**Kick-off: injector tower for gas chromatographs**

A builder of gas chromatographs wants an autosampler injector to sell with its instruments. It is a tower that stands over the inlet, draws from vials and injects unattended. We expect 4,000 a year.

**Work**
- It holds sixteen 2 mL vials (12 x 32 mm) and three 4 mL wash bottles (15 x 45 mm).
- It uses the customer's 10 microlitre syringe: barrel 6.6 mm, plunger stroke 54 mm, needle 43.4 mm long, stepping from 0.72 to 0.47 mm. Users change it without tools.
- The needle's tip goes 30 mm below the mounting face, within 0.2 mm of the inlet's axis, and stays in the hot inlet for 0.5 s at most.
- The inlet's septum drags on the needle with up to 8 N, and a vial's grips it with about 2 N.

**Seat on the instrument, from the inlet's axis**
- A 10 mm post stands 19.5 mm left and 31 mm behind.
- A 6 mm pin stands 9.5 mm left and 51.5 mm in front.
- The septum nut is 18 mm across, 5 mm high and up to 200 °C.
- The instrument gives 24 V, 3 A, of which the tower may draw 60 W, and RS-422 through one cable.

**Limits**
- It stays within 190 x 190 mm when closed, and 570 mm high.
- It weighs 5 kg at most, because users lift it off the instrument without tools.
- Standing alone on a bench, open, it must not tip at 10 degrees (IEC 61010-1).
- Opening the guard stops all motion. The needle must not drop when power fails.
- The open guard takes a 30 N push at its grip.
- Wash solvents will drip and spill.

**Cost**
Parts and assembly should come to 400 euros at most.

We have a general instrument shop with machining, sheet metal, printing, finishing and board assembly. Regular suppliers cover castings, forgings, mouldings, extrusions, stampings, springs and catalogue parts.

The designer's answer:

**1. Stroke and push**

Wash bottles are the tallest vessels that pass under the needle. Their tops come to 110 mm above the mounting face. With the needle up, its tip stands at 119 mm, so reaching 30 mm below the face takes 149 mm. I give the carriage 150.

The worst push is at the inlet: 8 N from the septum, plus whatever spring holds the needle's guide down.

**2. The needle keeps to one vertical line**

- An arm could swing the needle from vial to inlet. At a 65.5 mm radius, 0.2 mm is only 0.17 degrees, to be found again at every injection.
- A tray moving in x and y needs two motors and guides where a wheel needs one. The cost aim rules it out.
- So the needle only slides up and down, and a turret brings the vials to it. An open sector in the turret lets the needle through to the inlet.

**3. Nineteen pockets and a gap on one wheel**

The pockets stand at 65.5 mm radius and 1/22 turn apart, which is 18.6 mm. That takes 18 mm tubes for the bottles and 17 mm for the vials. Four pitches span the open sector. The turret is 150 mm across and its drip tray 156.

**4. A belt lifts the carriage**

- At 400 mm/s, a screw of 10 mm lead turns at 2,400 rpm. A 20-tooth, 2 mm pitch pulley gives 40 mm a turn and needs 600 rpm, where a stepper still has torque.
- Half of the 42 mm motor's 0.65 N m at 6.37 mm radius is 51 N. I rate it at 45.
- For cost, the slider runs in polymer bushes on a 10 mm ground rod, with a 6 mm rod to stop it turning. A ball rail would be stiffer and dearer.
- The belt runs 48 mm from the guide rod. With bushes about 52 mm apart and friction of 0.2, the slider would bind only beyond 52 / (2 x 0.2) = 130 mm.
- At an injection's 19 N, that offset puts 19 N x 48 mm = 0.9 N m into the guide rod. Taken as pinned at both ends, the 10 mm rod then moves the needle's tip 0.06 mm. An 8 mm one is (10/8)⁴ = 2.4 times as soft and would move it 0.14.

**5. Weight alone holds the tower down**

Clamps would need tools or fittings that the instrument lacks. An injection pushes the tower up with 8 + 5.7 = 13.7 N, against a weight of 4.3 x 9.81 = 42 N. The push is off centre, and I estimate that an edge lifts at 21 N. The motor's current is therefore cut to 21 N at the belt while the needle goes in. Bush friction takes part of that, so a blocked needle should stall the motor first.

**6. The plunger's motor rides on the carriage**

With a fixed motor, every carriage move would also move the plunger. A 28 mm stepper on the carriage avoids that. Half of its 0.06 N m at 5.09 mm radius is 5.9 N. The plunger's carrier weighs under 0.04 kg, so bringing it to 540 mm/s in 20 ms takes 1.1 N at most. The rest is for the motor's rotor and the syringe's drag.

**7. A sprung foot guides the thin needle**

The foot hides the tip, lands first, and strips the vial off on the way up. Its spring gives 4 N extended, twice the vial's grip. It gives 5.7 N after 37 mm of travel on the septum nut. The foot is PPS-GF40 for the nut's heat.

**8. One casting carries the locators and the rods' seats**

The A380 base carries the post's bore, the pin's slot, both rod seats and the turret's bearing.

- The 6.04 mm slot points at the post, so it stops rotation and leaves the distance free. Its 0.04 mm play, 83 mm from the post, moves the needle 0.04 x 36.6 / 83 = 0.02 mm.
- The nut stands in a 23 mm opening with 2.5 mm of air all round, so the hot nut locates nothing.
- Post and bore are both 10 mm nominal. Their tolerances must give the running fit.

**9. The turret's tilt stays off its motor**

At a vial, about 7.5 N acts at 65.5 mm, or 0.49 N m. A 20 x 32 x 10 double-row bearing takes it, and an Oldham coupling passes torque only. Turret and vials weigh 0.35 kg. Reaching 180 degrees/s in 0.1 s takes about 0.35 x 0.065² x 31 = 0.046 N m, against 0.13 rated. An encoder resolves 0.10 mm at the pockets.

**10. Frame, covers and door**

The frame is one 1.52 mm sheet of HC300LA steel with three bends. A 30 N push on the open door puts an estimated 184 MPa into it, and DC01 is only sure of about 140. A cast column of this height would need a large tool, which the cost aim doesn't allow. The motor bracket is 2.66 mm because its floor also carries the door. The covers are 2.5 mm V0 PBT, as acetone crazes PC-ABS. The door is clear-grade PC, tinted, so the needle can be watched. Acetone crazes PC too, so the door is dipped in a hard coat all over once its holes are bored.

**11. Leads, door switch and loss of power**

- A 12-way flat cable rolls in one loop to the carriage. The base's leads climb behind the turret in a closed duct.
- A magnet in the door works a Hall switch, which disables the turret's and plunger's drivers directly. The carriage is braked and then held, because a released one could be knocked down.
- Unpowered, the motor's detent (28 mN m / 6.37 mm = 4.4 N) and about 1.6 N of bush friction hold the carriage's 3.4 N. A push could still start it falling, so a relay on the main board shorts the motor's windings whenever power is off.

**12. Making**

At 4,000 a year, tools pay for shapes that would need many cuts.

- *Die-cast, then milled:* base, with 0.6 degrees of draft on the plinth's outside and 1.2 on most bosses. Only seats, holes, threads and slots are cut.
- *Laser-cut and bent:* frame, head plate and idler bracket. The home flag is cut flat.
- *Pressed, then drilled and tapped:* motor bracket.
- *Moulded, 0.6 degrees of draft on most walls:* covers and door; turret, its cap, tray and duct in PP-GF30 against solvents; syringe carriage, belt clamp and strain relief in PBT-GF30; plunger carrier and latch in acetal; foot.
- *Extruded, then machined:* slider.
- *Turned:* hub, foot shaft and plunger rod.
- *Ground shaft, cut and tapped:* both guide rods.
- *Coiled:* foot spring.
- *Etched, then assembled here:* three FR4 boards.
- *Bought:* motors, encoders, bearing, coupling, belts, pulleys, bushes, switches, connectors.

**13. Assembly and service**

1. Press the hub into its bearing and bond the bearing into the base. Fit the turret's motor from below.
2. Add the host socket, sensors and tray, then the frame, the duct, the turret and its cap.
3. Lower in the slider with its guide rod, then the steady rod.
4. Fit the carriage motor, idler, belt and clamp. The head plate ties the rods.
5. Build the syringe carriage on the bench and screw it to the slider over two dowels.
6. Fit the main board, lower cover, door, top cap, upper cover and rear cover. Plug in the host cable.

The syringe comes out with a latch and a thumb screw. Three screws free the turret. The turret's motor comes out downward with the hub in place, but the hub's bearing is bonded into the base, so a worn one is a workshop job.

**14. Check against the brief**

| Target | Verdict |
|---|---|
| 16 vials, 3 bottles | Met: 16 pockets of 12.3 mm for the 12 mm vials, 3 of 15.3 mm for the 15 mm bottles |
| Syringe changed without tools | Met, by latch and thumb screw. Its 6.6 mm barrel lies in 6.8 mm saddles, and the carrier's 56 mm of travel covers its 54 mm stroke |
| Tip 30 mm below the face | Met, at 149 mm of travel |
| Within 0.2 mm of the axis | Missed by my estimate: 0.16 mm of bending and 0.06 mm from the belt's offset make 0.22 mm. The bushes' play comes on top, and grows 236 / 52 = 4.5 times from the slider down to the tip. How to stiffen the carriage, bring the belt nearer to the rod and take up that play has to be worked out. This is the first thing to measure |
| 0.5 s in the inlet | 35/400 + 54/540 + 35/400 = 0.28 s plus ramps; to be tested |
| 8 N septum drag | To be tested. At the 21 N setting I estimate that an injection needs up to 19 N, and that a stall lifts with about 20 N if friction is only 0.1, where an edge rises at 21. Both margins are thin. A belt nearer to the rod would lose less to friction, so the current could be cut further |
| Vial's 2 N grip | Met, with 4 N |
| Post, pin and nut | Pin and nut met. The post's fit is to be tested, as post and bore are both 10 mm |
| 24 V, 60 W, RS-422 | Voltage and data met; power to be tested |
| 190 x 190 x 570 mm | Met: 163 x 170 x 510 |
| 5 kg, lifted off without tools | Met: 4.3 kg. It lifts off its post by hand, and two knurled thumb screws free the cable's plug, where socket-head screws would need a key |
| No tipping at 10 degrees | To be tested with the door open |
| Guard stops motion | Provided in hardware for turret and plunger; the carriage's braking is to be tested |
| Needle stays up without power | 6.0 N against 3.4 N, but a further 2.6 N push moves it; to be tested. The relay that shorts the carriage motor's windings is there so that a pushed carriage creeps and stops instead of falling |
| 30 N on the open door | To be tested. I estimate 184 MPa in the frame, whose HC300LA sheet is sure of 300: it yields at 300 / 184 = 1.6 times the load. A level push also tilts the tower with 30 N x 150 mm = 4.5 N m, more than its weight can hold, so the post's share has to be worked out |
| Solvent drips | Tray, PP parts, PBT covers and the door's hard coat provided; covers and door to be tested. PBT also shrinks more than PC-ABS. Over the 396 mm between the lower cover's end screws, a spread of 0.1% is 0.4 mm, so the first mouldings must be measured against the 0.3 mm seams |
| 400 euros | Not costed: suppliers' prices and our own time for making parts and assembling them have to be added up before release. The belt drive, plain bushes, sheet frame and single turret axis serve it |

The cure for the needle's 0.2 mm is not yet in the model that follows. Please hold its release until it is in, and until the plug's screws, the relay, the frame, the covers and the door's coat are tested and the table's other open points are closed.

design.py (build123d, millimetres) builds the pieces and their assembly, and ends with product, the parts list, where each made piece names the folder of its shop programs. Its other words: bodies: what moves as one, the first standing still; joins: how the copies of a body hold; joints: a tree, each at 0 in the pose drawn; after: joints that move first; holds_by: the pair that keeps a setting, or hand, or load; stops: copies that meet at the end of a range; couples: gears, screws, belts and cables; followers: pushed along until they touch; springs: their two ends; cables: drawn only; order: each copy with the way it comes from, and how far; show: about six seconds of the product at work; digs: goes into the ground; in_place: wound, tied or threaded where it sits; limbs: a latch, tab or flap that bends as part of its piece; yearly: how many are made in a year; spec: the ratings, loads, sizes and flows of such a product; turn: leaves its place by turning; aside: pushed off its place meanwhile; drives: what moves each axis; tools: tool points with their payload. Part 1 of 4:

FILE: design.py
"""Injector tower of an automatic liquid sampler for a gas chromatograph, with its 16-sample turret.

The turret turns about z; the lights face -y. Covers, frame and base have their origin on the turret's axis at the bench,
the syringe carriage on the needle's line at the sole of its foot.
"""
import functools
import math

from build123d import *


# Walls
WALL = 2.5  # covers
DRAFT = 0.6  # mouldings, degrees
LEAN = math.tan(math.radians(DRAFT))
CAST_DRAFT = 1.2  # die casting, degrees
SEAM = 0.3  # between covers
SHUT_OFF, EDGE_BEVEL = 3, 25  # degrees: the least slant on which mould halves meet, and the bevel that lets them cross a wall's free edge on that slant
SLANT = math.tan(math.radians(SHUT_OFF))
ROOT_R, THIN_ROOT_R, RIB_ROOT_R, SMALL_ROOT_R = 1.2, 1, 0.8, 0.6  # inside corners: of the covers, of turret, cap and tray, of ribs and bosses, and of cross ribs
SHEET = 1.52  # frame and brackets; also their inside bend radius
BRACKET_T = 2.66  # the motor bracket, whose floor carries the door: 40 N on the hinge sink it 0.8, at 67 MPa across its root
BOARD_T = 1.6
LEAD = 0.5  # chamfer on bores and shaft ends

# Covers
HEIGHT = 510
NOSE_R = 32  # round front of the column, about the turret's axis
SEAM_Y = 82  # where the front covers end
REAR_Y = 92
RIGHT_X = 67.5
FLANK = [(-32.4, 21), (-35.3, 23), (-35.9, SEAM_Y)]  # left side of the column, with its step
NOSE_EDGE_X = 7.5  # where the lower cover ends and the door begins
NOSE_Z = 160
STRIP_Z = 504  # top of the lower cover
LEG_Y, LEG_X, LEG_Z = 71, -28.5, 66
LEG_STEP, LEG_STEP_Z = 0.8, 114  # the leg's face is set back above the turret
BLOCK = [(-24, -35), (-31.6, -29.5)]  # raised strip beside the upper cover
BLOCK_FROM, BLOCK_TO = 261, 184  # where it leaves the nose, degrees
HOUSING_Z0, HOUSING_Z1 = 242.5, 508  # upper cover, at its front corner
HOUSING_EDGE, HOUSING_CORNER, HOUSING_SIDE = (-32, -24), (-59.5, -30), (-84, 24.5)
HOUSING_R, HOUSING_X = 77, -85
LIGHT_X, LIGHT_Z, LIGHT_PITCH, LIGHT_D = -42, 286, 5.4, 3.6  # align, fault, ready
BUTTON_PITCH, BUTTON_D, BUTTON_BEVEL_Y = 26.8, 4.2, -25.6
HOUSING_SCREWS = [(-52, 255), (-52, 494)]  # x, z
EAR_SCREWS = [(-38.5, z) for z in (350, 470, 256)]  # x, z: the lower cover's ears; the lowest holds its nose
EAR_REACH = 5  # beyond their screws
NOSE_LUG, NOSE_LUG_T = (-19, -13), 3
LEG_SLOPE = 50  # the top of the leg's return falls away from the flank, for the mould's halves meet on it
COVER_TIP = 4  # the lower cover lies turned by so many degrees in its mould
LEG_SCREW = (78.5, 74)  # y, z
REAR_SCREWS = [(x, z) for x in (-6, 52) for z in (140, 478)]
REAR_RIBS_Z = (280, 375, 470)
CAP_SCREWS = [(0, -8), (12, 66)]
REAR_SIDE_Y = 51  # how far the rear cover comes forward on the right
WELL_D = 7.2  # recess for a cover screw

# Door
HINGE = (10.2, -28)
BEAD_R, HINGE_PLAY, GLUE_GAP = 2.2, 0.3, 0.05
LOWER_PIN, UPPER_PIN = (2.5, 14, 10.5), (2, 14, 7)  # the hinge's pins: size, length, depth in the door; the upper one stands 6 in the top cap
SILL_Z, DOOR_GAP = NOSE_Z + BRACKET_T, 1  # the door stands on the motor bracket and clears the top cap
WRAP_Z0, WRAP_Z1 = SILL_Z + 0.5, 498.8  # the part that continues the nose
PANEL = [(17, -5), (64.5, -10)]
RIM_Y = -11.5
DOOR_Z0, DOOR_TAB_Z, DOOR_Z1, DOOR_NOTCH_Z = 128, 121, 503.5, NOSE_Z - 0.5
DOOR_TOP_X, DOOR_TAB_X, CREST_H = 33.4, 58, 2.5  # the right rim rises past the top one
GRIP_AT, GRIP_R, GRIP_Y, GRIP_SLOPE = (62, 150), 15, -2.5, 35  # finger recess, dished
CATCH_X, CATCH_Y, MAGNET_Z, DOOR_SWITCH_Z, DOOR_SWITCH_H = 51, 9, 491, 472, 4
MAGNET_D, MAGNET_T = 6, 3
MAGNETS = [(CATCH_Y - 0.05, MAGNET_Z), (CATCH_Y - DOOR_SWITCH_H - 1.5, DOOR_SWITCH_Z)]  # y, z of their faces: one is the catch, one works the door switch
DOOR_OPEN = 105
STOP_R, STOP_TURN, STOP_H, QUADRANT_T = 20, 49, 8, 4  # the door's stop post, from the hinge, and the quadrant that meets it
STOP_AT = (HINGE[0] + STOP_R * math.cos(math.radians(STOP_TURN)), HINGE[1] + STOP_R * math.sin(math.radians(STOP_TURN)))

# Turret
TURRET_Z, TURRET_R, TURRET_RIM = 95, 75, 9
POCKET_R, POCKET_PITCH, POCKETS, BOTTLES = 65.5, 360 / 22, 19, 3
FIRST_POCKET = 2 * POCKET_PITCH  # from the middle of the open sector
TURRET_TURN = 192 - FIRST_POCKET  # where the open sector stands
OPEN_HALF = 23.2
TUBE_L = 32
BOTTLE_D, BOTTLE_DEEP, BOTTLE_TUBE_D = 15.3, 30, 18  # 4 mL wash bottle, 15 x 45
VIAL_D, VIAL_MOUTH, VIAL_DEEP, VIAL_TUBE_D = 12.3, 14.6, 23, 17  # 2 mL sample vial, 12 x 32
END_WALL_UP, END_WALL_DOWN, END_WALL_KNEE_R = 8.5, 10, 60
EDGE_BREAK, TUBE_END_R = 0.5, 1.5  # on the rim and the pockets' mouths; under the tubes
DRUM_R, DRUM_L, INDEX_VANE_L = 44.5, 25, 36.5
THIN = 2  # walls of the turret, its cap and the tray
CAP_TOP_R, CAP_TOP_H, CAP_CONE_R, CAP_CONE_H, CAP_RING_R = 33, 19, 43, 11, 52
KNOB_R0, KNOB_R1, KNOB_H, LOBE_H, LOBE_W = 17, 11.5, 24.5, 21.5, 15
FIN_H, CAP_GAP, KNOB_DIMPLE_D = 17, 1, 8
LEDGES_R, LEDGE_W, LEDGE_H, SKIRT_R, SKIRT_Z = ((41, 58.5), (68.5, TURRET_R)), 3, 10.5, 59, 3  # each fin has two ledges beside its pocket, and a skirt over its end wall
LEDGE_RISE = 2  # their tops slope up to the fin
CAP_SCREW_R, CAP_HOLE_R, CAP_HOLE_D, CAP_HOLE_SPREAD = 23, 26, 3, 15
HUB_D, HUB_T, HUB_BOSS_D, HUB_BOSS_H, HUB_BORE_D, HUB_ROOF = 54, 4.5, 20, 13.5, 14, 6.5  # hollow, round the coupling
HUB_SHOULDER_D, HUB_SHOULDER, HUB_ACCESS_D, STUB_L = 23, 0.5, 6, 10  # the motor's screws pass through its flange
COUPLING_D, COUPLING_HALF_L, COUPLING_DISC_T, TENON_W, TENON_H = 12, 5, 4, 3.6, 1.5  # Oldham: it passes the motor's torque, and no side load or thrust
COUPLING_GAP = 1  # the motor's shaft and the stub both end short of the disc; the upper half is set last, through the hub's cross hole
STUB_Z = 2.5  # the stub's lower end, above the face that carries the turret
BEARING_D, BEARING_OD, BEARING_W = 20, 32, 10  # 3804, double row: it takes the needle's thrust and its tilt off the motor
SPIGOT_D, BEARING_SEAT_D, BEARING_BOSS_D, BEARING_LEDGE = BEARING_D + 0.01, BEARING_OD + 0.02, 37.4, 1.5  # k5 and H7
BEARING_Z = TURRET_Z - WALL - HUB_T - HUB_SHOULDER - BEARING_W
BEARING_BOSS_Z = BEARING_Z + BEARING_W - 0.5
HUB_KEY_Z = STUB_Z - COUPLING_GAP + COUPLING_HALF_L / 2
DOWEL_R, DOWEL_TURN = 20, FIRST_POCKET + 180
TRAY_R, TRAY_H, TRAY_HOLE_R, TRAY_RING_R = 78, 12, 33, 64
TRAY_FROM, TRAY_ARC = 124, 260
TRAY_LIP_AT, TRAY_LIP_ARC, TRAY_LIP_H, TRAY_LIP_RAMP = 196, 10, 2.5, 8
TRAY_SCREW_R, TRAY_SCREW_TURNS = 39, (140, 260, 10)

# Base
BASE_Y, BASE_CORNER = 88, 8
BASE_PLAN = [(-40, -8), (66, -14), (69, 24), (69, BASE_Y), (-33.5, BASE_Y), (-44, 26)]
DECK_Z, DECK_T, DECK_R = 53, 3, 44
HAT_R, TURRET_MOTOR_Z, MOTOR_SEAT_D, MOTOR_SEAT_STOCK = 28.5, 74, 54.6, 0.4
TURRET_MOTOR_TURN = TURRET_TURN + FIRST_POCKET
SOCKET_TURN, SOCKET_R, SOCKET_Z, SOCKET_PITCH = 215, 34, 42.5, 25  # D-sub, shell size E
SOCKET_BACK, SOCKET_NOTCH = (19.3, 10.7), (20, 12)  # its rear shell, and the notch that this passes
POST_AT, POST_D, POST_L, POST_CONE = (30, 74), 10, 30, 2  # for the chromatograph's mounting post
PIN_SLOT_AT, PIN_SLOT_W, PIN_SLOT_L, PIN_SLOT_H = (40, -8.5), 6.04, 10, 8  # for the 6 mm alignment pin of the inlet's cover
PIN_SLOT_TURN = math.degrees(math.atan2(POST_AT[1] - PIN_SLOT_AT[1], POST_AT[0] - PIN_SLOT_AT[0]))  # it points at the post: it stops the tower turning, and leaves their distance free
CHEEK_GAP, CHEEK_T = 3.8, 3.8  # the slot's two cheeks, at the deck
INLET_D = 23  # 2.5 of air all round the inlet's hot septum nut, 18 across and 5 high
POST_SENSOR_AT = (24, 61.5)
WELL, WELL_R, WELL_Z, WELL_T = (36, 66, 29.5, 58), 2.5, 6, 2.4  # from x to x and y to y: the carriage dips into it to reach the inlet
CABLE_SLOT = (9.5, 80, 18, 7)  # x, y, length, width
LUG_H, LUG_W, LUG_T, LUG_SCREW_Z = 15, 10, 4.5, 61
WEB_LUGS_X, LEFT_LUG_Y, RIGHT_LUG_Y = (-7, 46), 78.5, 64

# Frame and guides
FRAME_LEFT, FRAME_RIGHT, WEB_Y, LIP_Y = -30.5, 61, 85.5, -11.52  # outer, inner, front and front face
LIP_X, LIP_WAIST_X, LIP_Z, RIGHT_FLANGE_Y = -57, -44, 247, 58.5
HEAD_Z, HEAD_SCREW_Z, HEAD_FLANGE = 499, 491, 14
HEAD_LEFT_Y, HEAD_RIGHT_Y = (16, 64), (63.5, 76)
NEEDLE = (49.5, 43)
ROD_A, ROD_B, ROD_A_D, ROD_B_D, ROD_Z = (NEEDLE[0], 72), (-18, 78.5), 10, 6, 44
ROD_SEATS, ROD_SEAT = [(ROD_A, ROD_A_D), (ROD_B, ROD_B_D)], DECK_Z - ROD_Z + 1
ROD_SLOT_W, ROD_SLOT_L = ROD_B_D + 0.04, ROD_B_D + 0.6  # the steady rod's foot floats in a slot
ROD_SLOT_TURN = math.degrees(math.atan2(ROD_A[1] - ROD_B[1], ROD_A[0] - ROD_B[0]))  # it points at the guide rod: it stops the slider turning, and leaves the rods' distance to the slider
ROD_A_THREAD, ROD_B_THREAD = (4, 12), (3, 10)  # size, depth
GROMMETS = [(58, 268), (14, 268), (36, 474)]  # y, z
WINDOW = (67, 390, 26, 64)  # y, z, width, height
LAMP_AT = (20, 430)  # y, z: the tower light
THROAT, THROAT_R = (74, 161), 7  # y, z: the inside corner over the turret, behind the lower cover's leg

# Duct for the leads behind the turret, which it clears by 3.3
DUCT_X, DUCT_W, DUCT_Y, DUCT_TOP, DUCT_T = CABLE_SLOT[0], CABLE_SLOT[2], 78.5, 140, 1.5  # its middle, inside width and front face
HOOD_Y, HOOD_Z0, HOOD_Z1 = 75, 57, 62  # its foot covers the deck's slot, below the turret's tubes
DUCT_SCREWS = [(DUCT_X + k * (DUCT_W / 2 + 3.2), z) for k, z in ((-1, 128), (1, 75))]  # x, z
SENSOR_LEADS_X, LEAD_NOTCH = (2.5, 16.5), 2.6  # the index switch's and the post sensor's leads come in along the deck

# Carriage drive
PITCH, BELT_W, BELT_BACK, BELT_LAND = 2, 6, 0.376, 0.254  # GT2
BELT_TOOTH = [(0.216, 0.706), (0.481, 0.471), (0.68, 0)]  # half a tooth: along the belt, below the land
LIFT_TEETH, LIFT_X, LIFT_Z, LIFT_SPAN, LIFT_FACE_Y, LIFT_BELT_Y = 20, -5, 198, 250, 48, 67
LIFT_TRAVEL, INJECT_DIP = 150, -149  # the lower bumper is met 1 past the injection, and the foot can give 3 more
BRACKET_X, BRACKET_TOP, BRACKET_SCREW_Y, BRACKET_SCREWS_Z = 16.5, 221, 75, (174, 213)  # its long foot takes a push on the open door to the frame's rear corner
FLOOR_R, SILL_R = 28.8, 31.6  # inside the lower cover, and under the door
IDLER_SCREW_X, IDLER_SCREW_PITCH, IDLER_ARM_Y = 18, 24, 72
SLIDER_Z, SLIDER_L, SLIDER_FACE, SLIDER_SEAT_X = 325, 60, -13.5, (-11, 9)
STEADY_AT, GUIDE_BUSH_D, STEADY_BUSH_D, STEADY_BUSH_L = (ROD_B[0] - ROD_A[0], ROD_B[1] - ROD_A[1]), 12, 8, 8
PEG_D, PEG_L, PEG_DEEP, PEG_PITCH, PEG_PLAY = 3, 10, 5.5, 48, 0.02  # two dowels locate the carriage
FLAG_T = 2.28
LEG_FACE_X = LIFT_X + LIFT_TEETH * PITCH / (2 * math.pi) + BELT_BACK + FLAG_T
CLAMP_Z, CLAMP_L, CLAMP_T, CLAMP_SCREW_Y, CLAMP_SCREW_PITCH = 372, 22, 4, 59.5, 12
HOME_Z = 394
BUMPER_T, COLLAR_T = 5, 10

# Syringe carriage, from the needle's line and the foot's sole
FOOT_Z, FOOT_T, FOOT_TRAVEL, FOOT_HOLE_D = 117, 4, 41, 1.2
FOOT_NOSE_D, FOOT_HEEL, FOOT_HUB_D, FOOT_HUB_Z, FOOT_FLAT, FOOT_SCREW_Z = 8, 2, 8.4, 12, 1.3, 8
PLATE_Y, PLATE_T, PLATE_RIGHT, PLATE_Z0, PLATE_Z1 = 7, 2.5, 14.7, FOOT_HUB_Z + FOOT_TRAVEL, 292
RIB, SIDE_H, SPINE_H, BACK_RIB_H = 1.8, 15, 10, 2.8
SPINE_X, WAIST_X, SIDE_X, SIDE_Z0, SIDE_Z1 = -8.8, -14.7, -31, 151, 256  # it is narrow where it passes the turret, and narrower in the base's well
PLATE_LEFT = [(SPINE_X, PLATE_Z0), (SPINE_X, 88), (WAIST_X, 96), (WAIST_X, 145), (SIDE_X, SIDE_Z0), (SIDE_X, SIDE_Z1), (-41.5, 267), (-41.5, 275), (-24.5, PLATE_Z1)]
GUIDE, GUIDE_D, GROUND_D, LUG, EYE_L = (-11, 2), 4, 3.96, 3.5, 6  # the plunger's rod
CARRIER_Z, CARRIER_L, CARRIER_RIBS, CARRIER_HALF, PLUNGER_TRAVEL = 170, 34, 7, 5.4, 56
ROD_EYE_Z, ROD_EYE_D, ROD_LUG_Z = CARRIER_Z - EYE_L, 4.1, CARRIER_Z + CARRIER_L + PLUNGER_TRAVEL
PLUNGER_ROD_Z, PLUNGER_ROD_L, PLUNGER_ROD_KNURL = ROD_EYE_Z, ROD_LUG_Z + LUG + 1 - ROD_EYE_Z, LUG + 1
FOOT_AT, FOOT_BAR_D, FOOT_SHAFT_D, FOOT_EYE_Z, FOOT_EYE_D = (10, 0), 5, 4.96, 144, 5.16  # the foot's shaft
FOOT_PIN_D, FOOT_PIN_L, FOOT_PIN_BORE = 2.5, 12, 2.48
FOOT_PIN_Z = FOOT_EYE_Z + EYE_L + FOOT_PIN_D / 2
FOOT_SHAFT_TOP, CLIP_Z, CLIP_D, CLIP_T = FOOT_EYE_Z + EYE_L + 5, PLATE_Z0 + LUG + 1, 3.2, 0.6  # E-clip, DIN 6799
BARREL_D, BARREL_Z, FLANGE_Z, FLANGE_T, BUTTON_Z, PLUNGER_BUTTON_D, BUTTON_T = 6.6, 45.4, 126, 2.5, 134, 8, 3.5  # 10 microlitre syringe
NEEDLE_L, PLUNGER_D = 43.4, 0.485
SADDLES_Z, SADDLE_X, SEAT_PLAY, LIP_LEAD, SOCKET_LEAD = (64, 100), 5.5, 0.2, 1.1, 0.7
LATCH_AT, LATCH_T, LATCH_W = (-7.6, SADDLES_Z[1]), 5.3, 6
FINGER_R, FINGER_T, BUMP_D, BUMP_AT, DETENT_AT = 5.75, 1, 2.4, (6.5, 122), (8.3, 135)  # radius and angle about the latch's pivot: the bump gives 0.6, at about 2 N on the tab
PLUNGER_TEETH, PLUNGER_X, PLUNGER_Z, PLUNGER_SPAN, PLUNGER_FACE_Y, PLUNGER_BELT_Y = 16, -21.5, 271, 112, -8.5, -1.5
CARRIER_Y, CARRIER_BELT_Z, PLUNGER_RUN_X = PLATE_Y - 0.2, CARRIER_Z + 13, PLUNGER_X + PLUNGER_TEETH * PITCH / (2 * math.pi)
IDLER_RACE_L, IDLER_WASHER_D, IDLER_WASHER_T = 10, 9, 0.8  # ISO 7093 M3, on each side of the plunger idler's slot: 11 MPa on the plastic at 0.3 N m
CARRIAGE_SCREW_Z = SLIDER_Z + SLIDER_L / 2 - FOOT_Z
# With the foot out, its spring's 4 N strip a vial, whose thin septum grips the needle with about 2 N.
# At the injection its 5.7 N and the 8 N of the inlet's septum push the tower up with 13.7 N; it takes 21 N there to lift the plinth's edge.
SPRING_WIRE, SPRING_D, SPRING_COILS, SPRING_FREE = 0.5, 6.6, 60, 172
SPRING_Z = CLIP_Z + CLIP_T
SPRING_L = FOOT_EYE_Z - SPRING_Z

# Boards, each in its own plane
MAIN_W, MAIN_H, MAIN_AT, MAIN_STANDOFF = 72, 170, (34, 375), 10  # the middle's y and z
MAIN_HOLE_D, SMALL_HOLE_D = 3.2, 2.4
MAIN_HOLES = [(u, v) for u in (-31.5, 31.5) for v in (-80.5, 80.5)]
MAIN_SOCKETS = {  # ways, u, v, turn. Each pin-out has a count of its own: switches 3, motors 4, encoders 5, lights 6, host 7
    "host": (7, -16.5, -78, 0), "turret motor": (4, 1, -78, 0), "carriage motor": (4, 18, -78, 0),
    "index": (3, -24, -66, 0), "post": (3, -12, -66, 0), "encoder": (5, 17, -66, 0), "turret encoder": (5, 17, -20, 0),
    "home": (3, -12, 78, 0), "door": (3, 4, 78, 0), "lights": (6, 30, -30, 90)}
MAIN_FLAT = (-31.5, 37)  # socket of the flat cable
LIGHT_BOARD_Y = -19.1  # its front face
LIGHT_BOARD = [(-7, -26), (7, -26), (7, 49), (-12, 49), (-12, 27), (-7, 27)]  # from the middle light
LIGHT_HOLES = [(0, -21.5), (0, 21.5)]
LIGHT_SOCKET = (-7.5, 38)
SENSOR_BOARD_Y = 12.5  # its front face, behind the carriage's plate
SENSOR_BOARD = [(-10, 145), (12.5, 145), (12.5, 205), (-40, 205), (-40, 172), (-10, 172)]  # x, z on the carriage
SENSOR_HOLES = [(-2, 163), (2.5, 199)]
SENSOR_SOCKETS = {"motor": (4, -35.5, 197), "encoder": (5, -35.5, 181.5)}  # ways, x, z
SENSOR_FLAT = (-18.5, 200)  # the flat cable's loop passes 2 from the lower collar and 4.5 from the duct
FLAT_W, FLAT_T = 13, 0.3  # the flat cable
RELIEF_Z, RELIEF_PITCH, RELIEF_L, RELIEF_W, RELIEF_T, RELIEF_PAD_T = 183, 19, 25, 8, 3, 1  # its strain relief, whose foam pad is squeezed from 1.5 to 1
RELIEF_HOLES = [(SENSOR_FLAT[0] + k * RELIEF_PITCH / 2, RELIEF_Z) for k in (-1, 1)]
VIAL_SENSOR, PLUNGER_SENSOR = (FOOT_AT[0], FOOT_PIN_Z + 29), (0, 150)  # reflective: they look at the foot's pin and at the carrier's back
SENSOR_H, SENSOR_GAP = 1.7, 1

# Stepper motors: side, length, hole pitch, thread, its depth, shaft length, flat, front cap, rear cap, corner chamfer
NEMA17_LONG = (42.3, 60, 31, 3, 4.5, 24, 15, 8, 9, 4.5)
NEMA17_SHORT = (42.3, 34, 31, 3, 4.5, 15, 10, 8, 9, 4.5)
NEMA11 = (28, 32, 23, 2.5, 2.5, 20, 0, 6, 8, 2.5)  # its tapped holes take 2 of screw, no more
PILOT_D, PILOT_SEAT_D, SHAFT_D, SHAFT_FLAT = 22, 22.1, 5, 2
ENCODER_H, ENCODER_PILOT_D, ENCODER_PITCH, ENCODER_GRIP = 5, 10, 16, 3  # on each motor's rear cap
OPTO_PITCH, OPTO_BASE = 19, 2.5  # slotted optical switch; the door's Hall switch has the same flange

CLEAR_M3, CLEAR_M4, CLINCH_M3, CLINCH_M5, PILOT_29, PILOT_22, INSERT_D = 3.4, 4.5, 4.2, 6.4, 2.3, 1.7, 4
PRESS, RUN = -0.03, 0.03  # reamed holes, from the size of their pin
UP, DOWN, LEFT, RIGHT, FORE, AFT = (0, 0, 1), (0, 0, -1), (-1, 0, 0), (1, 0, 0), (0, -1, 0), (0, 1, 0)
ON_BASE = (Align.CENTER, Align.CENTER, Align.MIN)
HANGING = (Align.CENTER, Align.CENTER, Align.MAX)


# Sketch planes and features

def level(z):
    """Sketch in x, y; depth runs up."""
    return Plane.XY.offset(z)


def front(y):
    """Sketch in x, z; depth runs to the front."""
    return Plane.XZ.offset(-y)


def side(x):
    """Sketch in y, z; depth runs to the right."""
    return Plane.YZ.offset(x)


def polar(r, angle):
    return r * math.cos(math.radians(angle)), r * math.sin(math.radians(angle))


def square(pitch, u=0, v=0):
    return [(u + a * pitch / 2, v + b * pitch / 2) for a in (-1, 1) for b in (-1, 1)]


def facing(point, way):
    """A place whose z runs along way."""
    return Plane(point, z_dir=way).location


def outline(*points):
    """A face through points; (u, v, r) is reached by an arc, clockwise for a positive r."""
    with BuildSketch() as sketch:
        with BuildLine():
            for a, b in zip(points, points[1:] + points[:1]):
                if len(b) == 3:
                    RadiusArc(a[:2], b[:2], b[2])
                else:
                    Line(a[:2], b)
        make_face()
    return sketch.sketch


def oblong(u0, u1, v0, v1, r=0):
    with BuildSketch() as sketch:
        with Locations(((u0 + u1) / 2, (v0 + v1) / 2)):
            RectangleRounded(u1 - u0, v1 - v0, r) if r else Rectangle(u1 - u0, v1 - v0)
    return sketch.sketch


def discs(d, *centres):
    with BuildSketch() as sketch:
        with Locations(*centres or [(0, 0)]):
            Circle(d / 2)
    return sketch.sketch


def slots(length, width, turn, *centres):
    with BuildSketch() as sketch:
        with Locations(*centres):
            SlotOverall(length, width, rotation=turn)
    return sketch.sketch


def inset(shape, amount, kind=Kind.INTERSECTION):
    with BuildSketch() as sketch:
        add(shape)
        offset(amount=-amount, kind=kind)
    return sketch.sketch


def nearest(shapes, *points):
    return [shapes.sort_by_distance(point)[0] for point in points]


def rounded(shape, r, *corners):
    """With these corners rounded, or with all."""
    with BuildSketch() as sketch:
        add(shape)
        fillet(nearest(sketch.vertices(), *corners) or sketch.vertices(), r)
    return sketch.sketch


def folded(*corners, t=SHEET):
    """The section of a sheet whose middle runs through these corners, bent square."""
    ways = [(Vector(b) - Vector(a)).normalized() for a, b in zip(corners, corners[1:])]
    normals = [Vector(-w.Y, w.X) * t / 2 for w in ways]
    shifts = [normals[0], *(a + b for a, b in zip(normals, normals[1:])), normals[-1]]
    with BuildSketch() as sketch:
        add(outline(*[tuple(Vector(c) + s)[:2] for c, s in zip(corners, shifts)], *[tuple(Vector(c) - s)[:2] for c, s in zip(corners[::-1], shifts[::-1])]))
        for corner, shift, before, after in zip(corners[1:], shifts[1:], ways, ways[1:]):
            inward = shift * before.cross(after).Z
            fillet(sketch.vertices().sort_by_distance(Vector(corner) + inward)[0], t)
            fillet(sketch.vertices().sort_by_distance(Vector(corner) - inward)[0], 2 * t)
    return sketch.sketch


def prism(plane, shape, depth, taper=0):
    """A sketch extruded from its plane; with a taper it narrows on its way (widens, if negative)."""
    with BuildPart() as solid:
        with BuildSketch(plane):
            add(shape)
        extrude(amount=depth)
    if not taper:
        return solid.part
    neutral = plane if depth > 0 else plane.reverse()
    return Part([each.draft(each.faces() - each.faces().filter_by(plane), neutral, taper) for each in solid.solids()])


def revolved(profile, arc=360, start=0):
    """A sketch in r, z revolved about z."""
    with BuildPart() as solid:
        with BuildSketch(Plane.XZ.rotated((0, 0, start))):
            add(profile)
        revolve(axis=Axis.Z, revolution_arc=arc)
    return solid.part


def turned(*points, arc=360, start=0):
    return revolved(outline(*points), arc, start)


def pad(plane, shape, depth, taper=0):
    add(prism(plane, shape, depth, taper))


def pocket(plane, shape, depth, taper=0):
    add(prism(plane, shape, depth, taper), mode=Mode.SUBTRACT)


def trim(plane, shape, depth, taper=0):
    add(prism(plane, shape, depth, taper), mode=Mode.INTERSECT)


def bore(point, way, d, depth, lead=0):
    """A hole from point along way, with a lead-in chamfer."""
    mouth = [(d / 2 + lead, 0), (d / 2, lead)] if lead else [(d / 2, 0)]
    add(facing(point, way) * turned((0, 0), *mouth, (d / 2, depth), (0, depth)), mode=Mode.SUBTRACT)


def edge_bevel(start, end, inward, into):
    """Taken off a free edge that runs along the mould's pull, inward of the slanted line on which the halves cross it."""
    along = Vector(end) - Vector(start)
    plane = Plane(start, x_dir=Vector(inward) - Vector(inward).project_to_line(along), z_dir=along)
    way, slope = math.copysign(1, plane.y_dir.dot(Vector(into))), math.tan(math.radians(EDGE_BEVEL))
    return prism(plane.offset(-1), outline((-1, -way * slope), (2 * WALL, way * 2 * WALL * slope), (2 * WALL, -way), (-1, -way)), along.length + 2)


def falling(z, y):
    """The height at y of a face that leans down toward the rear from z at the front corner."""
    return z - (y - HOUSING_CORNER[1]) * LEAN


def rising(z, y):
    return z + (y - HOUSING_CORNER[1]) * LEAN


# Covers

def column_plan(raised=False, rear=SEAM_Y):
    nose = [(*polar(NOSE_R, BLOCK_FROM), NOSE_R), *BLOCK, polar(NOSE_R, BLOCK_TO)] if raised else [(*polar(NOSE_R, BLOCK_FROM), NOSE_R)]
    plan = outline((NOSE_R, rear), (NOSE_R, 0), *nose, (*polar(NOSE_R, 181), NOSE_R), *FLANK[:2], (FLANK[2][0] - (rear - SEAM_Y) * LEAN, rear))
    return rounded(plan, ROOT_R, FLANK[0])


def column_room(raised=False):
    """Seen from above: what lies inside the lower cover's wall."""
    return rounded(inset(column_plan(raised, REAR_Y), WALL, Kind.ARC if raised else Kind.INTERSECTION), ROOT_R, FLANK[1], *BLOCK if raised else [])


def leg_return(y0, y1):
    x, top, slope = FLANK[2][0] + WALL, falling(NOSE_Z, LEG_Y), math.tan(math.radians(LEG_SLOPE))
    return prism(front(y1), outline((-50, 0), (LEG_X, 0), (LEG_X, top - slope * (LEG_X - x)), (x - 1, top + slope), (-50, top + slope)), y1 - y0)


def block_plan():
    return outline(polar(NOSE_R, BLOCK_FROM), *BLOCK, polar(NOSE_R, BLOCK_TO), (0, 0))


def housing_plan(rear=SEAM_Y):
    (x0, y0), (x1, y1) = HOUSING_CORNER, HOUSING_EDGE
    return outline((-10, rear), (-12, y1 + (-12 - x1) * (y1 - y0) / (x1 - x0)), HOUSING_CORNER, (*HOUSING_SIDE, HOUSING_R), (HOUSING_X - (rear - SEAM_Y) * LEAN, rear))


def housing_side(wall=0):
    return outline(*[(y, falling(HOUSING_Z0 + wall, y)) for y in (-40, 100)], *[(y, rising(HOUSING_Z1 - wall, y)) for y in (100, -40)])


def housing_corners(solid):
    """The crease at the front, and the rims round top and bottom."""
    rims = [e for e in solid.edges() if e.bounding_box().size.Z < 5 and e.center().Y < SEAM_Y - 1 and e.center().X < -15]
    return [solid.edges().filter_by(Axis.Z).sort_by(Axis.Y)[0], *rims]


@functools.cache
def upper_cover_skin():
    with BuildPart() as skin:
        pad(level(HOUSING_Z0 - 5), housing_plan(), HOUSING_Z1 - HOUSING_Z0 + 10)
        trim(side(HOUSING_X - 5), housing_side(), 100)
        fillet(housing_corners(skin), 1.5)
    return skin.part


def upper_cover_edge():
    """Seen from above: where it ends against the column."""
    return [(HOUSING_EDGE[0] + 16 * LEAN, -40), HOUSING_EDGE, *[(x - SEAM, y - SEAM / 2) for x, y in FLANK[:2]], (FLANK[2][0] - SEAM - LEAN, SEAM_Y + 1)]


def make_upper_cover():
    lights = [(LIGHT_X, LIGHT_Z + k * LIGHT_PITCH) for k in (-1, 0, 1)]
    buttons = [(LIGHT_X, LIGHT_Z + k * BUTTON_PITCH / 2) for k in (-1, 1)]
    board_screws = [(LIGHT_X + u, LIGHT_Z + v) for u, v in LIGHT_HOLES]
    with BuildPart() as room:
        pad(level(HOUSING_Z0 - 5), inset(housing_plan(REAR_Y), WALL), HOUSING_Z1 - HOUSING_Z0 + 10)
        trim(side(HOUSING_X - 5), housing_side(WALL), 100)
        fillet(housing_corners(room), ROOT_R)
        pocket(front(LIP_Y), discs(6, *HOUSING_SCREWS), 20, -DRAFT)  # bosses for the frame
        pocket(front(LIGHT_BOARD_Y), discs(4.6, *board_screws), 10, -DRAFT)  # bosses for the indicator board
    with BuildPart() as cover:
        add(upper_cover_skin())
        add(room.part, mode=Mode.SUBTRACT)
        pocket(level(HOUSING_Z0 - 5), outline((0, SEAM_Y + 1), (0, -40), *upper_cover_edge()), HOUSING_Z1 - HOUSING_Z0 + 10)
        pocket(front(-20), discs(LIGHT_D, *lights), 15)
        pocket(front(-20), discs(BUTTON_D, *buttons), 15)
        pocket(front(BUTTON_BEVEL_Y), discs(BUTTON_D, *buttons), 3, -35)  # the buttons' holes are bevelled
        pocket(front(LIP_Y), discs(PILOT_29, *HOUSING_SCREWS), 13.5, DRAFT)
        pocket(front(LIGHT_BOARD_Y), discs(PILOT_22, *board_screws), 5.6)
    return cover.part


def lower_cover_skin():
    with BuildPart() as block:
        pad(level(HOUSING_Z0 - 5), block_plan(), STRIP_Z - HOUSING_Z0 + 10)
        trim(side(-50), housing_side(), 100)
    with BuildPart() as skin:
        pad(level(LEG_Z - 5), column_plan(), STRIP_Z - LEG_Z + 10)
        add(block.part)
        trim(side(-50), outline((-40, falling(NOSE_Z, -40)), (LEG_Y + LEG_STEP, falling(NOSE_Z, LEG_Y + LEG_STEP)), (LEG_Y + LEG_STEP, LEG_STEP_Z + LEG_STEP), (LEG_Y, LEG_STEP_Z),
                                (LEG_Y, LEG_Z + 12 * LEAN), (REAR_Y, LEG_Z - 10 * LEAN), (REAR_Y, rising(STRIP_Z - 0.2, REAR_Y)), (-40, rising(STRIP_Z - 0.2, -40))), 100)
        trim(level(0), outline((-50, -40), (NOSE_EDGE_X - 10 * LEAN, -40), (NOSE_EDGE_X + 130 * LEAN, 100), (-50, 100)), HEIGHT)
        for x, z in EAR_SCREWS:
            along_pull = Plane(Pos(x, LIP_Y, z) * Rot(0, 0, -COVER_TIP) * front(1).location)
            add(prism(along_pull, oblong(-EAR_REACH, 8.5, -7, 7, 1), WALL + 2, DRAFT) & prism(front(LIP_Y), oblong(-50, 0, 0, HEIGHT), WALL))
    return skin.part


def ear_holes():
    return prism(front(LIP_Y - WALL), discs(CLEAR_M3, *EAR_SCREWS), -WALL - 1, -COVER_TIP - 1)


def lower_cover_moulding():
    shelf = HOUSING_Z0 + WALL
    with BuildPart() as upper_room:
        pad(level(HOUSING_Z0 - 5), column_room(True), HEIGHT - HOUSING_Z0 + 10)
        pad(level(HOUSING_Z0 - 5), oblong(-60, 0, LIP_Y, REAR_Y), HEIGHT - HOUSING_Z0 + 10)
        trim(side(-70), outline((-40, falling(shelf, -40)), (100, falling(shelf, 100)), (100, HEIGHT), (-40, HEIGHT)), 120)
    with BuildPart() as room:
        pad(level(LEG_Z - 5), column_room(), HEIGHT)
        add(leg_return(LEG_Y - 1, LEG_Y + WALL), mode=Mode.SUBTRACT)
        fillet(nearest(room.edges(), (FLANK[2][0] + WALL, LEG_Y + WALL, LEG_STEP_Z)), ROOT_R)
        pocket(front(LEG_Y + WALL), oblong(-40, FRAME_LEFT, LEG_SCREW[1] - 3.5, LEG_SCREW[1] + 3.5), LEG_Y + WALL - SEAM_Y, DRAFT)  # the leg's seat on the frame
        x, y = NOSE_LUG
        lug = prism(front(-NOSE_R), oblong(x - 8, x + 4.2, SILL_Z, SILL_Z + NOSE_LUG_T), -NOSE_R - y - 4.2, DRAFT)  # stands on the motor bracket
        add(lug & prism(front(y + 4.2), oblong(x - 3.2, x + 8, NOSE_Z, NOSE_Z + 10), NOSE_R + y + 4.2, -COVER_TIP - 1), mode=Mode.SUBTRACT)
    with BuildPart() as cover:
        add(lower_cover_skin())
        add(room.part, mode=Mode.SUBTRACT)
        add(upper_room.part, mode=Mode.SUBTRACT)
        add(ear_holes(), mode=Mode.SUBTRACT)
    return cover.part


def make_lower_cover():
    with BuildPart() as cover:
        add(lower_cover_moulding())
        bore((FLANK[2][0], *LEG_SCREW), RIGHT, CLEAR_M3, FRAME_LEFT - FLANK[2][0])
    return cover.part


def cap_plan():
    return outline((NOSE_R, REAR_SIDE_Y), (NOSE_R, 0), (*polar(NOSE_R, BLOCK_FROM), NOSE_R), (*polar(NOSE_R, 181), NOSE_R), FLANK[0],
                   (FLANK[1][0], FLANK[1][1] + 6), FLANK[2], (RIGHT_X, SEAM_Y), (RIGHT_X, REAR_SIDE_Y))


def cap_wedge(wall=0):
    """The slope that covers the raised strip."""
    with BuildPart() as wedge:
        plan = inset(block_plan(), wall) if wall else block_plan()
        pad(level(STRIP_Z + SEAM), plan, 0.8)
        pad(level(STRIP_Z + SEAM + 0.8), plan, 3.4 - wall, 58)
    return wedge.part


@functools.cache
def top_cap_skin():
    with BuildPart() as skin:
        pad(level(STRIP_Z + SEAM), cap_plan(), HEIGHT - STRIP_Z - SEAM, 2 * DRAFT)
        fillet(skin.edges().group_by(Axis.Z)[-1], 3)
        add(cap_wedge())
        for x, y in CAP_SCREWS:
            pocket(level(HEAD_Z + SHEET + THIN), discs(WELL_D, (x, y)), 10, -DRAFT)
    return skin.part


def make_top_cap():
    seat, skirt = HEAD_Z + SHEET, WRAP_Z1 + DOOR_GAP
    with BuildPart() as room:
        pad(level(STRIP_Z + SEAM), inset(cap_plan(), WALL), HEIGHT - WALL - STRIP_Z - SEAM, 2 * DRAFT)
        fillet(room.edges().group_by(Axis.Z)[-1], ROOT_R)
        add(cap_wedge(THIN + 0.2))
        pocket(level(STRIP_Z), discs(2 * BEAD_R, HINGE), 10)
        pocket(level(seat), discs(WELL_D + 2 * THIN, *CAP_SCREWS), 10, -DRAFT)
    with BuildPart() as cap:
        add(top_cap_skin())
        add(room.part, mode=Mode.SUBTRACT)
        pad(level(STRIP_Z + SEAM), outline(polar(NOSE_R - WALL, -70), polar(NOSE_R, -70), (*polar(NOSE_R, -12), -NOSE_R), polar(NOSE_R - WALL, -12),
                                           (*polar(NOSE_R - WALL, -40), NOSE_R - WALL), (*polar(NOSE_R - WALL, -69), NOSE_R - WALL)), skirt - STRIP_Z - SEAM, DRAFT)
        pad(level(STRIP_Z + SEAM), discs(2 * BEAD_R, HINGE), skirt - STRIP_Z - SEAM, DRAFT)
        pocket(level(skirt), discs(UPPER_PIN[0] + HINGE_PLAY, HINGE), UPPER_PIN[1] - UPPER_PIN[2] - 0.2)
        for x, y in CAP_SCREWS:
            with Locations((x, y, seat)):
                add(turned((CLEAR_M3 / 2, 0), (WELL_D / 2 + THIN, 0), (WELL_D / 2 + THIN + 4 * LEAN, 4), (WELL_D / 2 + 2 * LEAN, 4), (WELL_D / 2, THIN), (CLEAR_M3 / 2, THIN)))
    return cap.part


def rear_outline():
    low, high = falling(HOUSING_Z0, SEAM_Y), rising(HOUSING_Z1, SEAM_Y)
    with BuildSketch() as sketch:
        add(outline((HOUSING_X, low), (FLANK[2][0], low), (FLANK[2][0], LEG_Z), (RIGHT_X, LEG_Z), (RIGHT_X, high), (HOUSING_X, high)))
    return sketch.sketch


def rear_bevel(wall=0):
    """Takes the corner off the column's rear left edge."""
    x, y, top = FLANK[2][0], SEAM_Y + 1.2 - 1.5 * wall, falling(HOUSING_Z0, SEAM_Y) - 1 + wall
    return prism(level(LEG_Z - 5), outline((x - 4.5, y - 5), (x + 13.5, y + 15), (x - 4.5, y + 15)), HEIGHT) & prism(front(100), oblong(-60, 0, 0, top), 40, DRAFT)


def rear_cover_skin():
    with BuildPart() as skin:
        pad(front(SEAM_Y), rear_outline(), SEAM_Y - REAR_Y, DRAFT)
        fillet(skin.edges().group_by(Axis.Y)[-1], 5)
        add(rear_bevel(), mode=Mode.SUBTRACT)
        pocket(front(WEB_Y + SHEET + THIN), discs(WELL_D, *REAR_SCREWS), -5, -DRAFT)
    return skin.part


def frame_notch():
    return prism(front(WEB_Y + SHEET + SEAM), oblong(FRAME_LEFT - 1, FRAME_RIGHT + SHEET + 1, 55, LEG_Z + 6), WEB_Y + SHEET - SEAM_Y + 1, -SHUT_OFF)


def rear_side_parting():
    """The halves cross the right wall's lower end from the inside of its root to the outside of its tip; at its upper end they run down its outside."""
    reach = SEAM_Y + SEAM - REAR_SIDE_Y
    return (RIGHT_X - WALL - SEAM * LEAN, SEAM_Y + SEAM, STRIP_Z), (RIGHT_X + (reach - SEAM) * LEAN, REAR_SIDE_Y, STRIP_Z - reach * SLANT)


def rear_side_wall():
    (inner, rim, top), (outer, tip, dropped) = rear_side_parting()
    low = [LEG_Z + (y - SEAM_Y) * LEAN for y in (rim, tip)]
    with BuildPart() as wall:
        pad(level(LEG_Z - 5), outline((inner, rim), (inner + WALL, rim), (outer, tip), (outer - WALL, tip)), HEIGHT)
        trim(side(inner - 1), outline((rim, low[0]), (rim, top), (tip, top - (rim - tip) * LEAN), (tip, low[1])), 2 * WALL)
        add(edge_bevel((inner, rim, low[0]), (outer, tip, low[1]), LEFT, UP), mode=Mode.SUBTRACT)
        add(edge_bevel((inner + WALL, rim, top), (outer, tip, dropped), UP, LEFT), mode=Mode.SUBTRACT)
    return wall.part


def make_rear_cover():
    rim, floor, seat = SEAM_Y + SEAM, REAR_Y - WALL, WEB_Y + SHEET
    with BuildPart() as room:
        pad(front(SEAM_Y), inset(rear_outline(), WALL), SEAM_Y - floor, DRAFT)
        fillet(room.edges().group_by(Axis.Y)[-1], 5 - WALL)
        add(rear_bevel(WALL), mode=Mode.SUBTRACT)
        fillet(nearest(room.edges(), (FLANK[2][0] + 8, floor, NOSE_Z)), ROOT_R)
        pocket(front(seat), discs(WELL_D + 2 * THIN, *REAR_SCREWS), -5, -DRAFT)
        fillet(room.edges(Select.NEW), ROOT_R)
        add(frame_notch())
    with BuildPart() as cover:
        add(rear_cover_skin())
        add(room.part, mode=Mode.SUBTRACT)
        split(bisect_by=front(rim), keep=Keep.BOTTOM)
        add(rear_side_wall())
        for z in REAR_RIBS_Z:  # they reach into the upper cover and hold its side in line
            pad(front(floor + 0.5), oblong(HOUSING_X + WALL - 1, HOUSING_X + WALL + 5, z - 0.8, z + 0.8), floor + 0.5 - rim, DRAFT)
            pad(front(rim), oblong(HOUSING_X + WALL + SEAM, HOUSING_X + WALL + 4.5, z - 0.7, z + 0.7), WALL)
        pocket(front(seat), discs(CLEAR_M3, *REAR_SCREWS), -THIN)
    return cover.part


def panel_y(x):
    (x0, y0), (x1, y1) = PANEL
    return y0 + (x - x0) * (y1 - y0) / (x1 - x0)


def quadrant_front():
    """Follows the inside of the nose from the hinge to the quadrant's tooth."""
    r = NOSE_R - WALL - 0.6
    return [HINGE, polar(r, -76), (*polar(r, -113), r)]


def quadrant_plan():
    """Its rim passes the stop post until its tooth meets it."""
    post, swing = CLINCH_M3 / 2, Pos(*HINGE) * Rot(0, 0, STOP_TURN + DOOR_OPEN)
    rim, wall = STOP_R - post - 0.7, NOSE_R - WALL / 2
    tip, root = (tuple((swing * Pos(u, post)).position)[:2] for u in (STOP_R + 1.5, math.sqrt(rim**2 - post**2)))
    return outline(*quadrant_front(), tip, root, (*tuple(Vector(HINGE) + polar(rim, 33))[:2], rim), (*polar(wall, -68), wall))


def quadrant():
    """It thins toward the rear."""
    with BuildPart() as slab:
        pad(level(WRAP_Z0 - 5), quadrant_plan(), QUADRANT_T + 10)
        trim(side(-NOSE_R), outline(*[(y, rising(WRAP_Z0, y)) for y in (-40, 60)], *[(y, falling(WRAP_Z0 + QUADRANT_T, y)) for y in (60, -40)]), 2 * NOSE_R)
    return slab.part


def door_grip():
    with BuildPart() as dish:
        pad(front(GRIP_Y), discs(2 * GRIP_R, GRIP_AT), 12, -GRIP_SLOPE)
        trim(front(GRIP_Y), oblong(0, PANEL[1][0] - 0.5, 100, 200), 12, -3)
        fillet(dish.edges().group_by(Axis.Y)[-1], ROOT_R)
    return dish.part


def door_parting():
    """The halves cross the side wall's lower edge and the top wall's left edge from the inside of the door's front corner to the outside of its rear edge."""
    inner, back = RIGHT_X - SEAM - WALL, REAR_SIDE_Y - 2 * SEAM
    corner, lean = panel_y(inner) + WALL, (back - RIM_Y) * LEAN
    return (inner, corner, rising(DOOR_Z1 - WALL - 0.2, corner)), (RIGHT_X - SEAM + lean, back, DOOR_Z1 + lean)


def door_skin():
    back, right = REAR_SIDE_Y - 2 * SEAM, RIGHT_X - SEAM
    depth, bead = back - RIM_Y, tuple(Vector(HINGE).normalized() * NOSE_R)[:2]
    nose = outline((HINGE[0] - BEAD_R, HINGE[1]), (*bead, -BEAD_R), (*polar(NOSE_R, -8), -NOSE_R), (40, back), (HINGE[0] - BEAD_R - 1, back))
    with BuildPart() as wrap:
        pad(level(WRAP_Z0 - 5), rounded(nose + outline((25, panel_y(25)), (40, panel_y(40)), (40, back), (25, back)), ROOT_R, (NOSE_R, panel_y(NOSE_R))), HEIGHT)
        trim(side(0), outline((-40, falling(WRAP_Z0, -40)), (60, falling(WRAP_Z0, 60)), (60, rising(WRAP_Z1, 60)), (-40, rising(WRAP_Z1, -40))), 50)
    with BuildPart() as skin:
        pad(level(DOOR_TAB_Z - 5), rounded(outline((12, panel_y(12)), PANEL[1], (PANEL[1][0] + 0.2, RIM_Y), (right, RIM_Y), (right + depth * LEAN, back), (12, back)), ROOT_R, PANEL[1]), HEIGHT)
        pad(front(0), oblong(DOOR_TOP_X - 2, PANEL[1][0] + 1, DOOR_Z1 - WALL, DOOR_Z1 + 2 * CREST_H), -RIM_Y, DRAFT)  # rim along the top
        trim(front(RIM_Y), outline((PANEL[0][0], DOOR_Z0), (DOOR_TAB_X, DOOR_Z0), (DOOR_TAB_X, DOOR_TAB_Z), (80, DOOR_TAB_Z), (80, DOOR_Z1 + CREST_H), (right - 1, DOOR_Z1 + CREST_H),
                                   (right - 1 - CREST_H, DOOR_Z1), (DOOR_TOP_X, DOOR_Z1), (DOOR_TOP_X, WRAP_Z1 - 1), (PANEL[0][0], WRAP_Z1 - 1)), -depth, -DRAFT)
        add(door_grip(), mode=Mode.SUBTRACT)
        add(wrap.part)
    return skin.part

def door_moulding():
    back, ((inner, corner, ceiling), (outer, rear, top)) = REAR_SIDE_Y, door_parting()
    behind_panel = prism(level(0), outline((0, panel_y(0) + WALL), (80, panel_y(80) + WALL), (80, back), (0, back)), HEIGHT)
    with BuildPart() as room:
        pad(level(DOOR_TAB_Z - 5), outline((0, panel_y(0) + WALL), (inner, corner), (inner + (back - RIM_Y) * LEAN, back), (0, back)), HEIGHT)
        trim(side(-40), outline((-40, 100), (60, 100), (60, rising(DOOR_Z1 - WALL - 0.2, 60)), (-40, rising(DOOR_Z1 - WALL - 0.2, -40))), 120)
        fillet(room.edges().sort_by_distance((inner, corner, ceiling))[:3], ROOT_R)
        pocket(front(GRIP_Y + WALL), discs(2 * GRIP_R + THIN, GRIP_AT), 12, -GRIP_SLOPE)
        fillet(room.edges(Select.NEW), ROOT_R)
        for y, z in MAGNETS:  # their bosses
            pocket(front(y), discs(MAGNET_D + 3, (CATCH_X, z)), 20, -DRAFT)
            fillet(room.edges(Select.NEW), RIB_ROOT_R)
        nose = rounded(discs(2 * (NOSE_R - WALL)) - discs(2 * BEAD_R, HINGE), ROOT_R, (HINGE[0] + BEAD_R, HINGE[1]))
        pad(level(DOOR_NOTCH_Z), nose, WRAP_Z1 + 1 - DOOR_NOTCH_Z)
    with BuildPart() as door:
        add(door_skin())
        add(room.part, mode=Mode.SUBTRACT)
        drop = [(y - RIM_Y) * LEAN for y in (corner, rear)]
        add(edge_bevel((inner, corner, DOOR_TAB_Z - drop[0]), (outer, rear, DOOR_TAB_Z - drop[1]), LEFT, UP) & behind_panel, mode=Mode.SUBTRACT)
        add(edge_bevel((DOOR_TOP_X - drop[0], corner, ceiling), (DOOR_TOP_X - drop[1], rear, top), DOWN, RIGHT) & behind_panel, mode=Mode.SUBTRACT)
        add(quadrant())  # stops the open door
        pad(level(SILL_Z), discs(2 * BEAD_R - 0.2, HINGE), 1)  # it turns on this foot
        for y, z in MAGNETS:
            pocket(front(y), discs(MAGNET_D, (CATCH_X, z)), MAGNET_T)
            pocket(front(y), discs(MAGNET_D - 1.4, (CATCH_X, z)), y - panel_y(CATCH_X) - WALL - 0.5, DRAFT)
    return door.part


def make_door():
    with BuildPart() as door:
        add(door_moulding())
        bore((*HINGE, SILL_Z), UP, LOWER_PIN[0] + GLUE_GAP, LOWER_PIN[2] + 1)
        bore((*HINGE, WRAP_Z1 + 1), DOWN, UPPER_PIN[0] + GLUE_GAP, UPPER_PIN[2] + 2)
    return door.part


# Turret and tray: for the turret and its cap, x points at the open sector, z = 0 is the turret's top face; the tray has the tower's x, and z = 0 at its underside

def pocket_places():
    return [polar(POCKET_R, FIRST_POCKET + k * POCKET_PITCH) for k in range(POCKETS)]


def pocket_rooms():
    """What the bottles and the vials stand in."""
    def mouth(d):
        return (d / 2, -EDGE_BREAK), (d / 2 + EDGE_BREAK / 2, 0), (0, 0)

    def room(d, deep, *wall):
        return revolved(rounded(outline((0, -deep), (d / 2, -deep), *wall), RIB_ROOT_R, (d / 2, -deep)))

    bottle = room(BOTTLE_D, BOTTLE_DEEP, *mouth(BOTTLE_D + 2 * BOTTLE_DEEP * LEAN))
    vial = room(VIAL_D, VIAL_DEEP, (VIAL_D / 2 + 0.2, -8), *mouth(VIAL_MOUTH - EDGE_BREAK))
    return [Pos(*at) * (bottle if k < BOTTLES else vial) for k, at in enumerate(pocket_places())]


def tube(d):
    with BuildPart() as solid:
        pad(level(-1), discs(d), 1 - TUBE_L, DRAFT)
        fillet(solid.edges().group_by(Axis.Z)[0], TUBE_END_R)
    return solid.part


def radial(turn):
    """Sketch in r, z on the upright plane at this angle; depth runs across it, from 5 to one side."""
    return Plane.XZ.rotated((0, 0, turn)).offset(-5)


def band(r, width, start, arc):
    """A stretch of a ring."""
    a, b, mid = r - width / 2, r + width / 2, start + arc / 2
    return outline(polar(b, start), (*polar(b, mid), -b), (*polar(b, start + arc), -b), polar(a, start + arc), (*polar(a, mid), a), (*polar(a, start), a))


def ring_wall(r, width, z, depth, start=0, arc=360):
    """A round wall with draft, standing on z or hanging from it."""
    lean = abs(depth) * LEAN
    return turned((r - width / 2, z), (r + width / 2, z), (r + width / 2 - lean, z + depth), (r - width / 2 + lean, z + depth), start=start, arc=arc)


def make_turret():
    places = pocket_places()
    with BuildPart() as turret:
        add(turned((HUB_BOSS_D / 2 + 0.1, 0), (TURRET_R - EDGE_BREAK, 0), (TURRET_R, -EDGE_BREAK), (TURRET_R - TURRET_RIM * LEAN, -TURRET_RIM), (TURRET_R - THIN + TURRET_RIM * LEAN, -TURRET_RIM),
                   (TURRET_R - THIN, -WALL), (HUB_BOSS_D / 2 + 0.1, -WALL)))
        add(turned((DRUM_R + THIN / 2 - 0.3, 1), (TURRET_R + 1, 1), (TURRET_R + 1, -TUBE_L), (DRUM_R + THIN / 2 - 0.3, -TUBE_L), start=-OPEN_HALF, arc=2 * OPEN_HALF), mode=Mode.SUBTRACT)
        add(ring_wall(DRUM_R, THIN, 0, -DRUM_L))
        fillet([edge for edge in turret.edges().filter_by(GeomType.CIRCLE).filter_by_position(Axis.Z, -WALL - 0.1, 0.1 - WALL) if abs(edge.radius - DRUM_R) < THIN and edge.length > DRUM_R], THIN_ROOT_R)
        pad(level(-DRUM_L), band(DRUM_R, 1.4, 90 - TURRET_TURN - 3, 6), DRUM_L - INDEX_VANE_L, DRAFT)  # index vane
        for turn in (-OPEN_HALF, OPEN_HALF):  # end walls of the open sector
            root, tie = level(-EDGE_BREAK).rotated((0, 0, turn)), math.copysign(3, turn)
            gusset = outline((0, 0), (80, 0), (80, 5 - END_WALL_DOWN), (END_WALL_KNEE_R, 1 - DRUM_L), (0, 1 - DRUM_L))
            add(prism(root, oblong(DRUM_R, TURRET_R + 0.2, -THIN / 2, THIN / 2), -DRUM_L, DRAFT) & prism(radial(turn), gusset, 10))
            fillet(nearest(turret.edges(), *[(Rot(0, 0, turn) * Pos(DRUM_R + THIN / 2, v, -DRUM_L / 2)).position for v in (-THIN / 2, THIN / 2)]), RIB_ROOT_R)
            pad(root, oblong(POCKET_R - 3.5, POCKET_R + 1.5, *sorted((0, tie))), -END_WALL_DOWN - 6, DRAFT)  # ties it to the first tube
            pad(root, oblong(CAP_RING_R + 0.5, TURRET_R + 0.2, -THIN / 2, THIN / 2), END_WALL_UP + EDGE_BREAK, DRAFT)
        add(ring_wall(POCKET_R, 4.6, -1, 3 - TUBE_L, FIRST_POCKET, (POCKETS - 1) * POCKET_PITCH))  # ties the tubes together
        for d, centres in ((BOTTLE_TUBE_D, places[:BOTTLES]), (VIAL_TUBE_D, places[BOTTLES:])):
            shape = tube(d)
            with Locations(*centres):
                add(shape)
        add(pocket_rooms(), mode=Mode.SUBTRACT)
        pocket(level(-VIAL_DEEP - THIN), discs(VIAL_D, *places[BOTTLES:]), -TUBE_L / 2, -DRAFT)  # cored under each vial
        fillet(turret.edges(Select.LAST).filter_by(GeomType.CIRCLE).group_by(Axis.Z)[-1], RIB_ROOT_R)
        with Locations(level(0)), PolarLocations(CAP_SCREW_R, 3, FIRST_POCKET):
            Hole(CLEAR_M3 / 2, WALL)
        pocket(level(0), discs(3.25, polar(DOWEL_R, DOWEL_TURN)), -WALL)
    return turret.part


def lobes(z, width, height, reach):
    return [prism(level(z).rotated((0, 0, FIRST_POCKET + 120 * k)), slots(reach - 4, width, 0, ((reach + 4) / 2, 0)), height, 35) for k in range(3)]


@functools.cache
def turret_cap_skin():
    with BuildPart() as skin:
        add(turned((0, CAP_GAP), (CAP_CONE_R + 0.5, CAP_GAP), (CAP_CONE_R, CAP_CONE_H), (CAP_TOP_R, CAP_TOP_H), (KNOB_R0, CAP_TOP_H),
                   (KNOB_R1, KNOB_H), (KNOB_R1 - 2, KNOB_H), (KNOB_R1 - 3, KNOB_H - 0.5), (KNOB_DIMPLE_D / 2, KNOB_H - 0.5), (KNOB_DIMPLE_D / 2 - 0.5, KNOB_H - 0.9), (0, KNOB_H - 0.9)))
        fillet([edge for edge in skin.edges().filter_by(GeomType.CIRCLE) if round(edge.radius, 1) in (CAP_CONE_R, CAP_TOP_R, KNOB_R1)], 1)
        add(turned((CAP_CONE_R - 1, CAP_GAP), (CAP_RING_R, CAP_GAP), (CAP_RING_R, 3.5), (CAP_CONE_R - 1, 5.2), start=OPEN_HALF, arc=360 - 2 * OPEN_HALF))  # brim
        fillet(nearest(skin.edges(), (-CAP_CONE_R, 0, 5)), THIN_ROOT_R)
        add(lobes(CAP_TOP_H, LOBE_W, LOBE_H - CAP_TOP_H, CAP_TOP_R - 2))
        fillet([edge for edge in skin.edges().filter_by(Plane.XY).filter_by_position(Axis.Z, CAP_TOP_H - 0.01, CAP_TOP_H + 0.01) if edge.length < CAP_TOP_R], THIN_ROOT_R)  # roots of knob and lobes
        for turn in (-OPEN_HALF, OPEN_HALF):  # fins over the turret's end walls
            fin = prism(level(CAP_GAP).rotated((0, 0, turn)), oblong(CAP_TOP_R, TURRET_R + 0.3, -1.15, 1.15), FIN_H - CAP_GAP, DRAFT)
            profile = prism(radial(turn), outline((0, 0), (80, 0), (80, FIN_H - 10), (TURRET_R - 6, FIN_H + 1), (0, FIN_H + 1)), 10)
            add(fin & profile)
            for r0, r1, width in (*[(*ledge, LEDGE_W) for ledge in LEDGES_R], (SKIRT_R, TURRET_R, -LEDGE_W)):
                reach = math.copysign(1, turn) * width
                ledge = prism(level(CAP_GAP).rotated((0, 0, turn)), oblong(r0, r1, *sorted((0, reach))), LEDGE_H + LEDGE_RISE - CAP_GAP, DRAFT)
                slope = outline((-reach, 0), (2 * reach, 0), (2 * reach, LEDGE_H - LEDGE_RISE), (-reach, LEDGE_H + 2 * LEDGE_RISE))
                add(ledge & prism(side(0).rotated((0, 0, turn)), slope, TURRET_R + 1) & profile)
    return skin.part
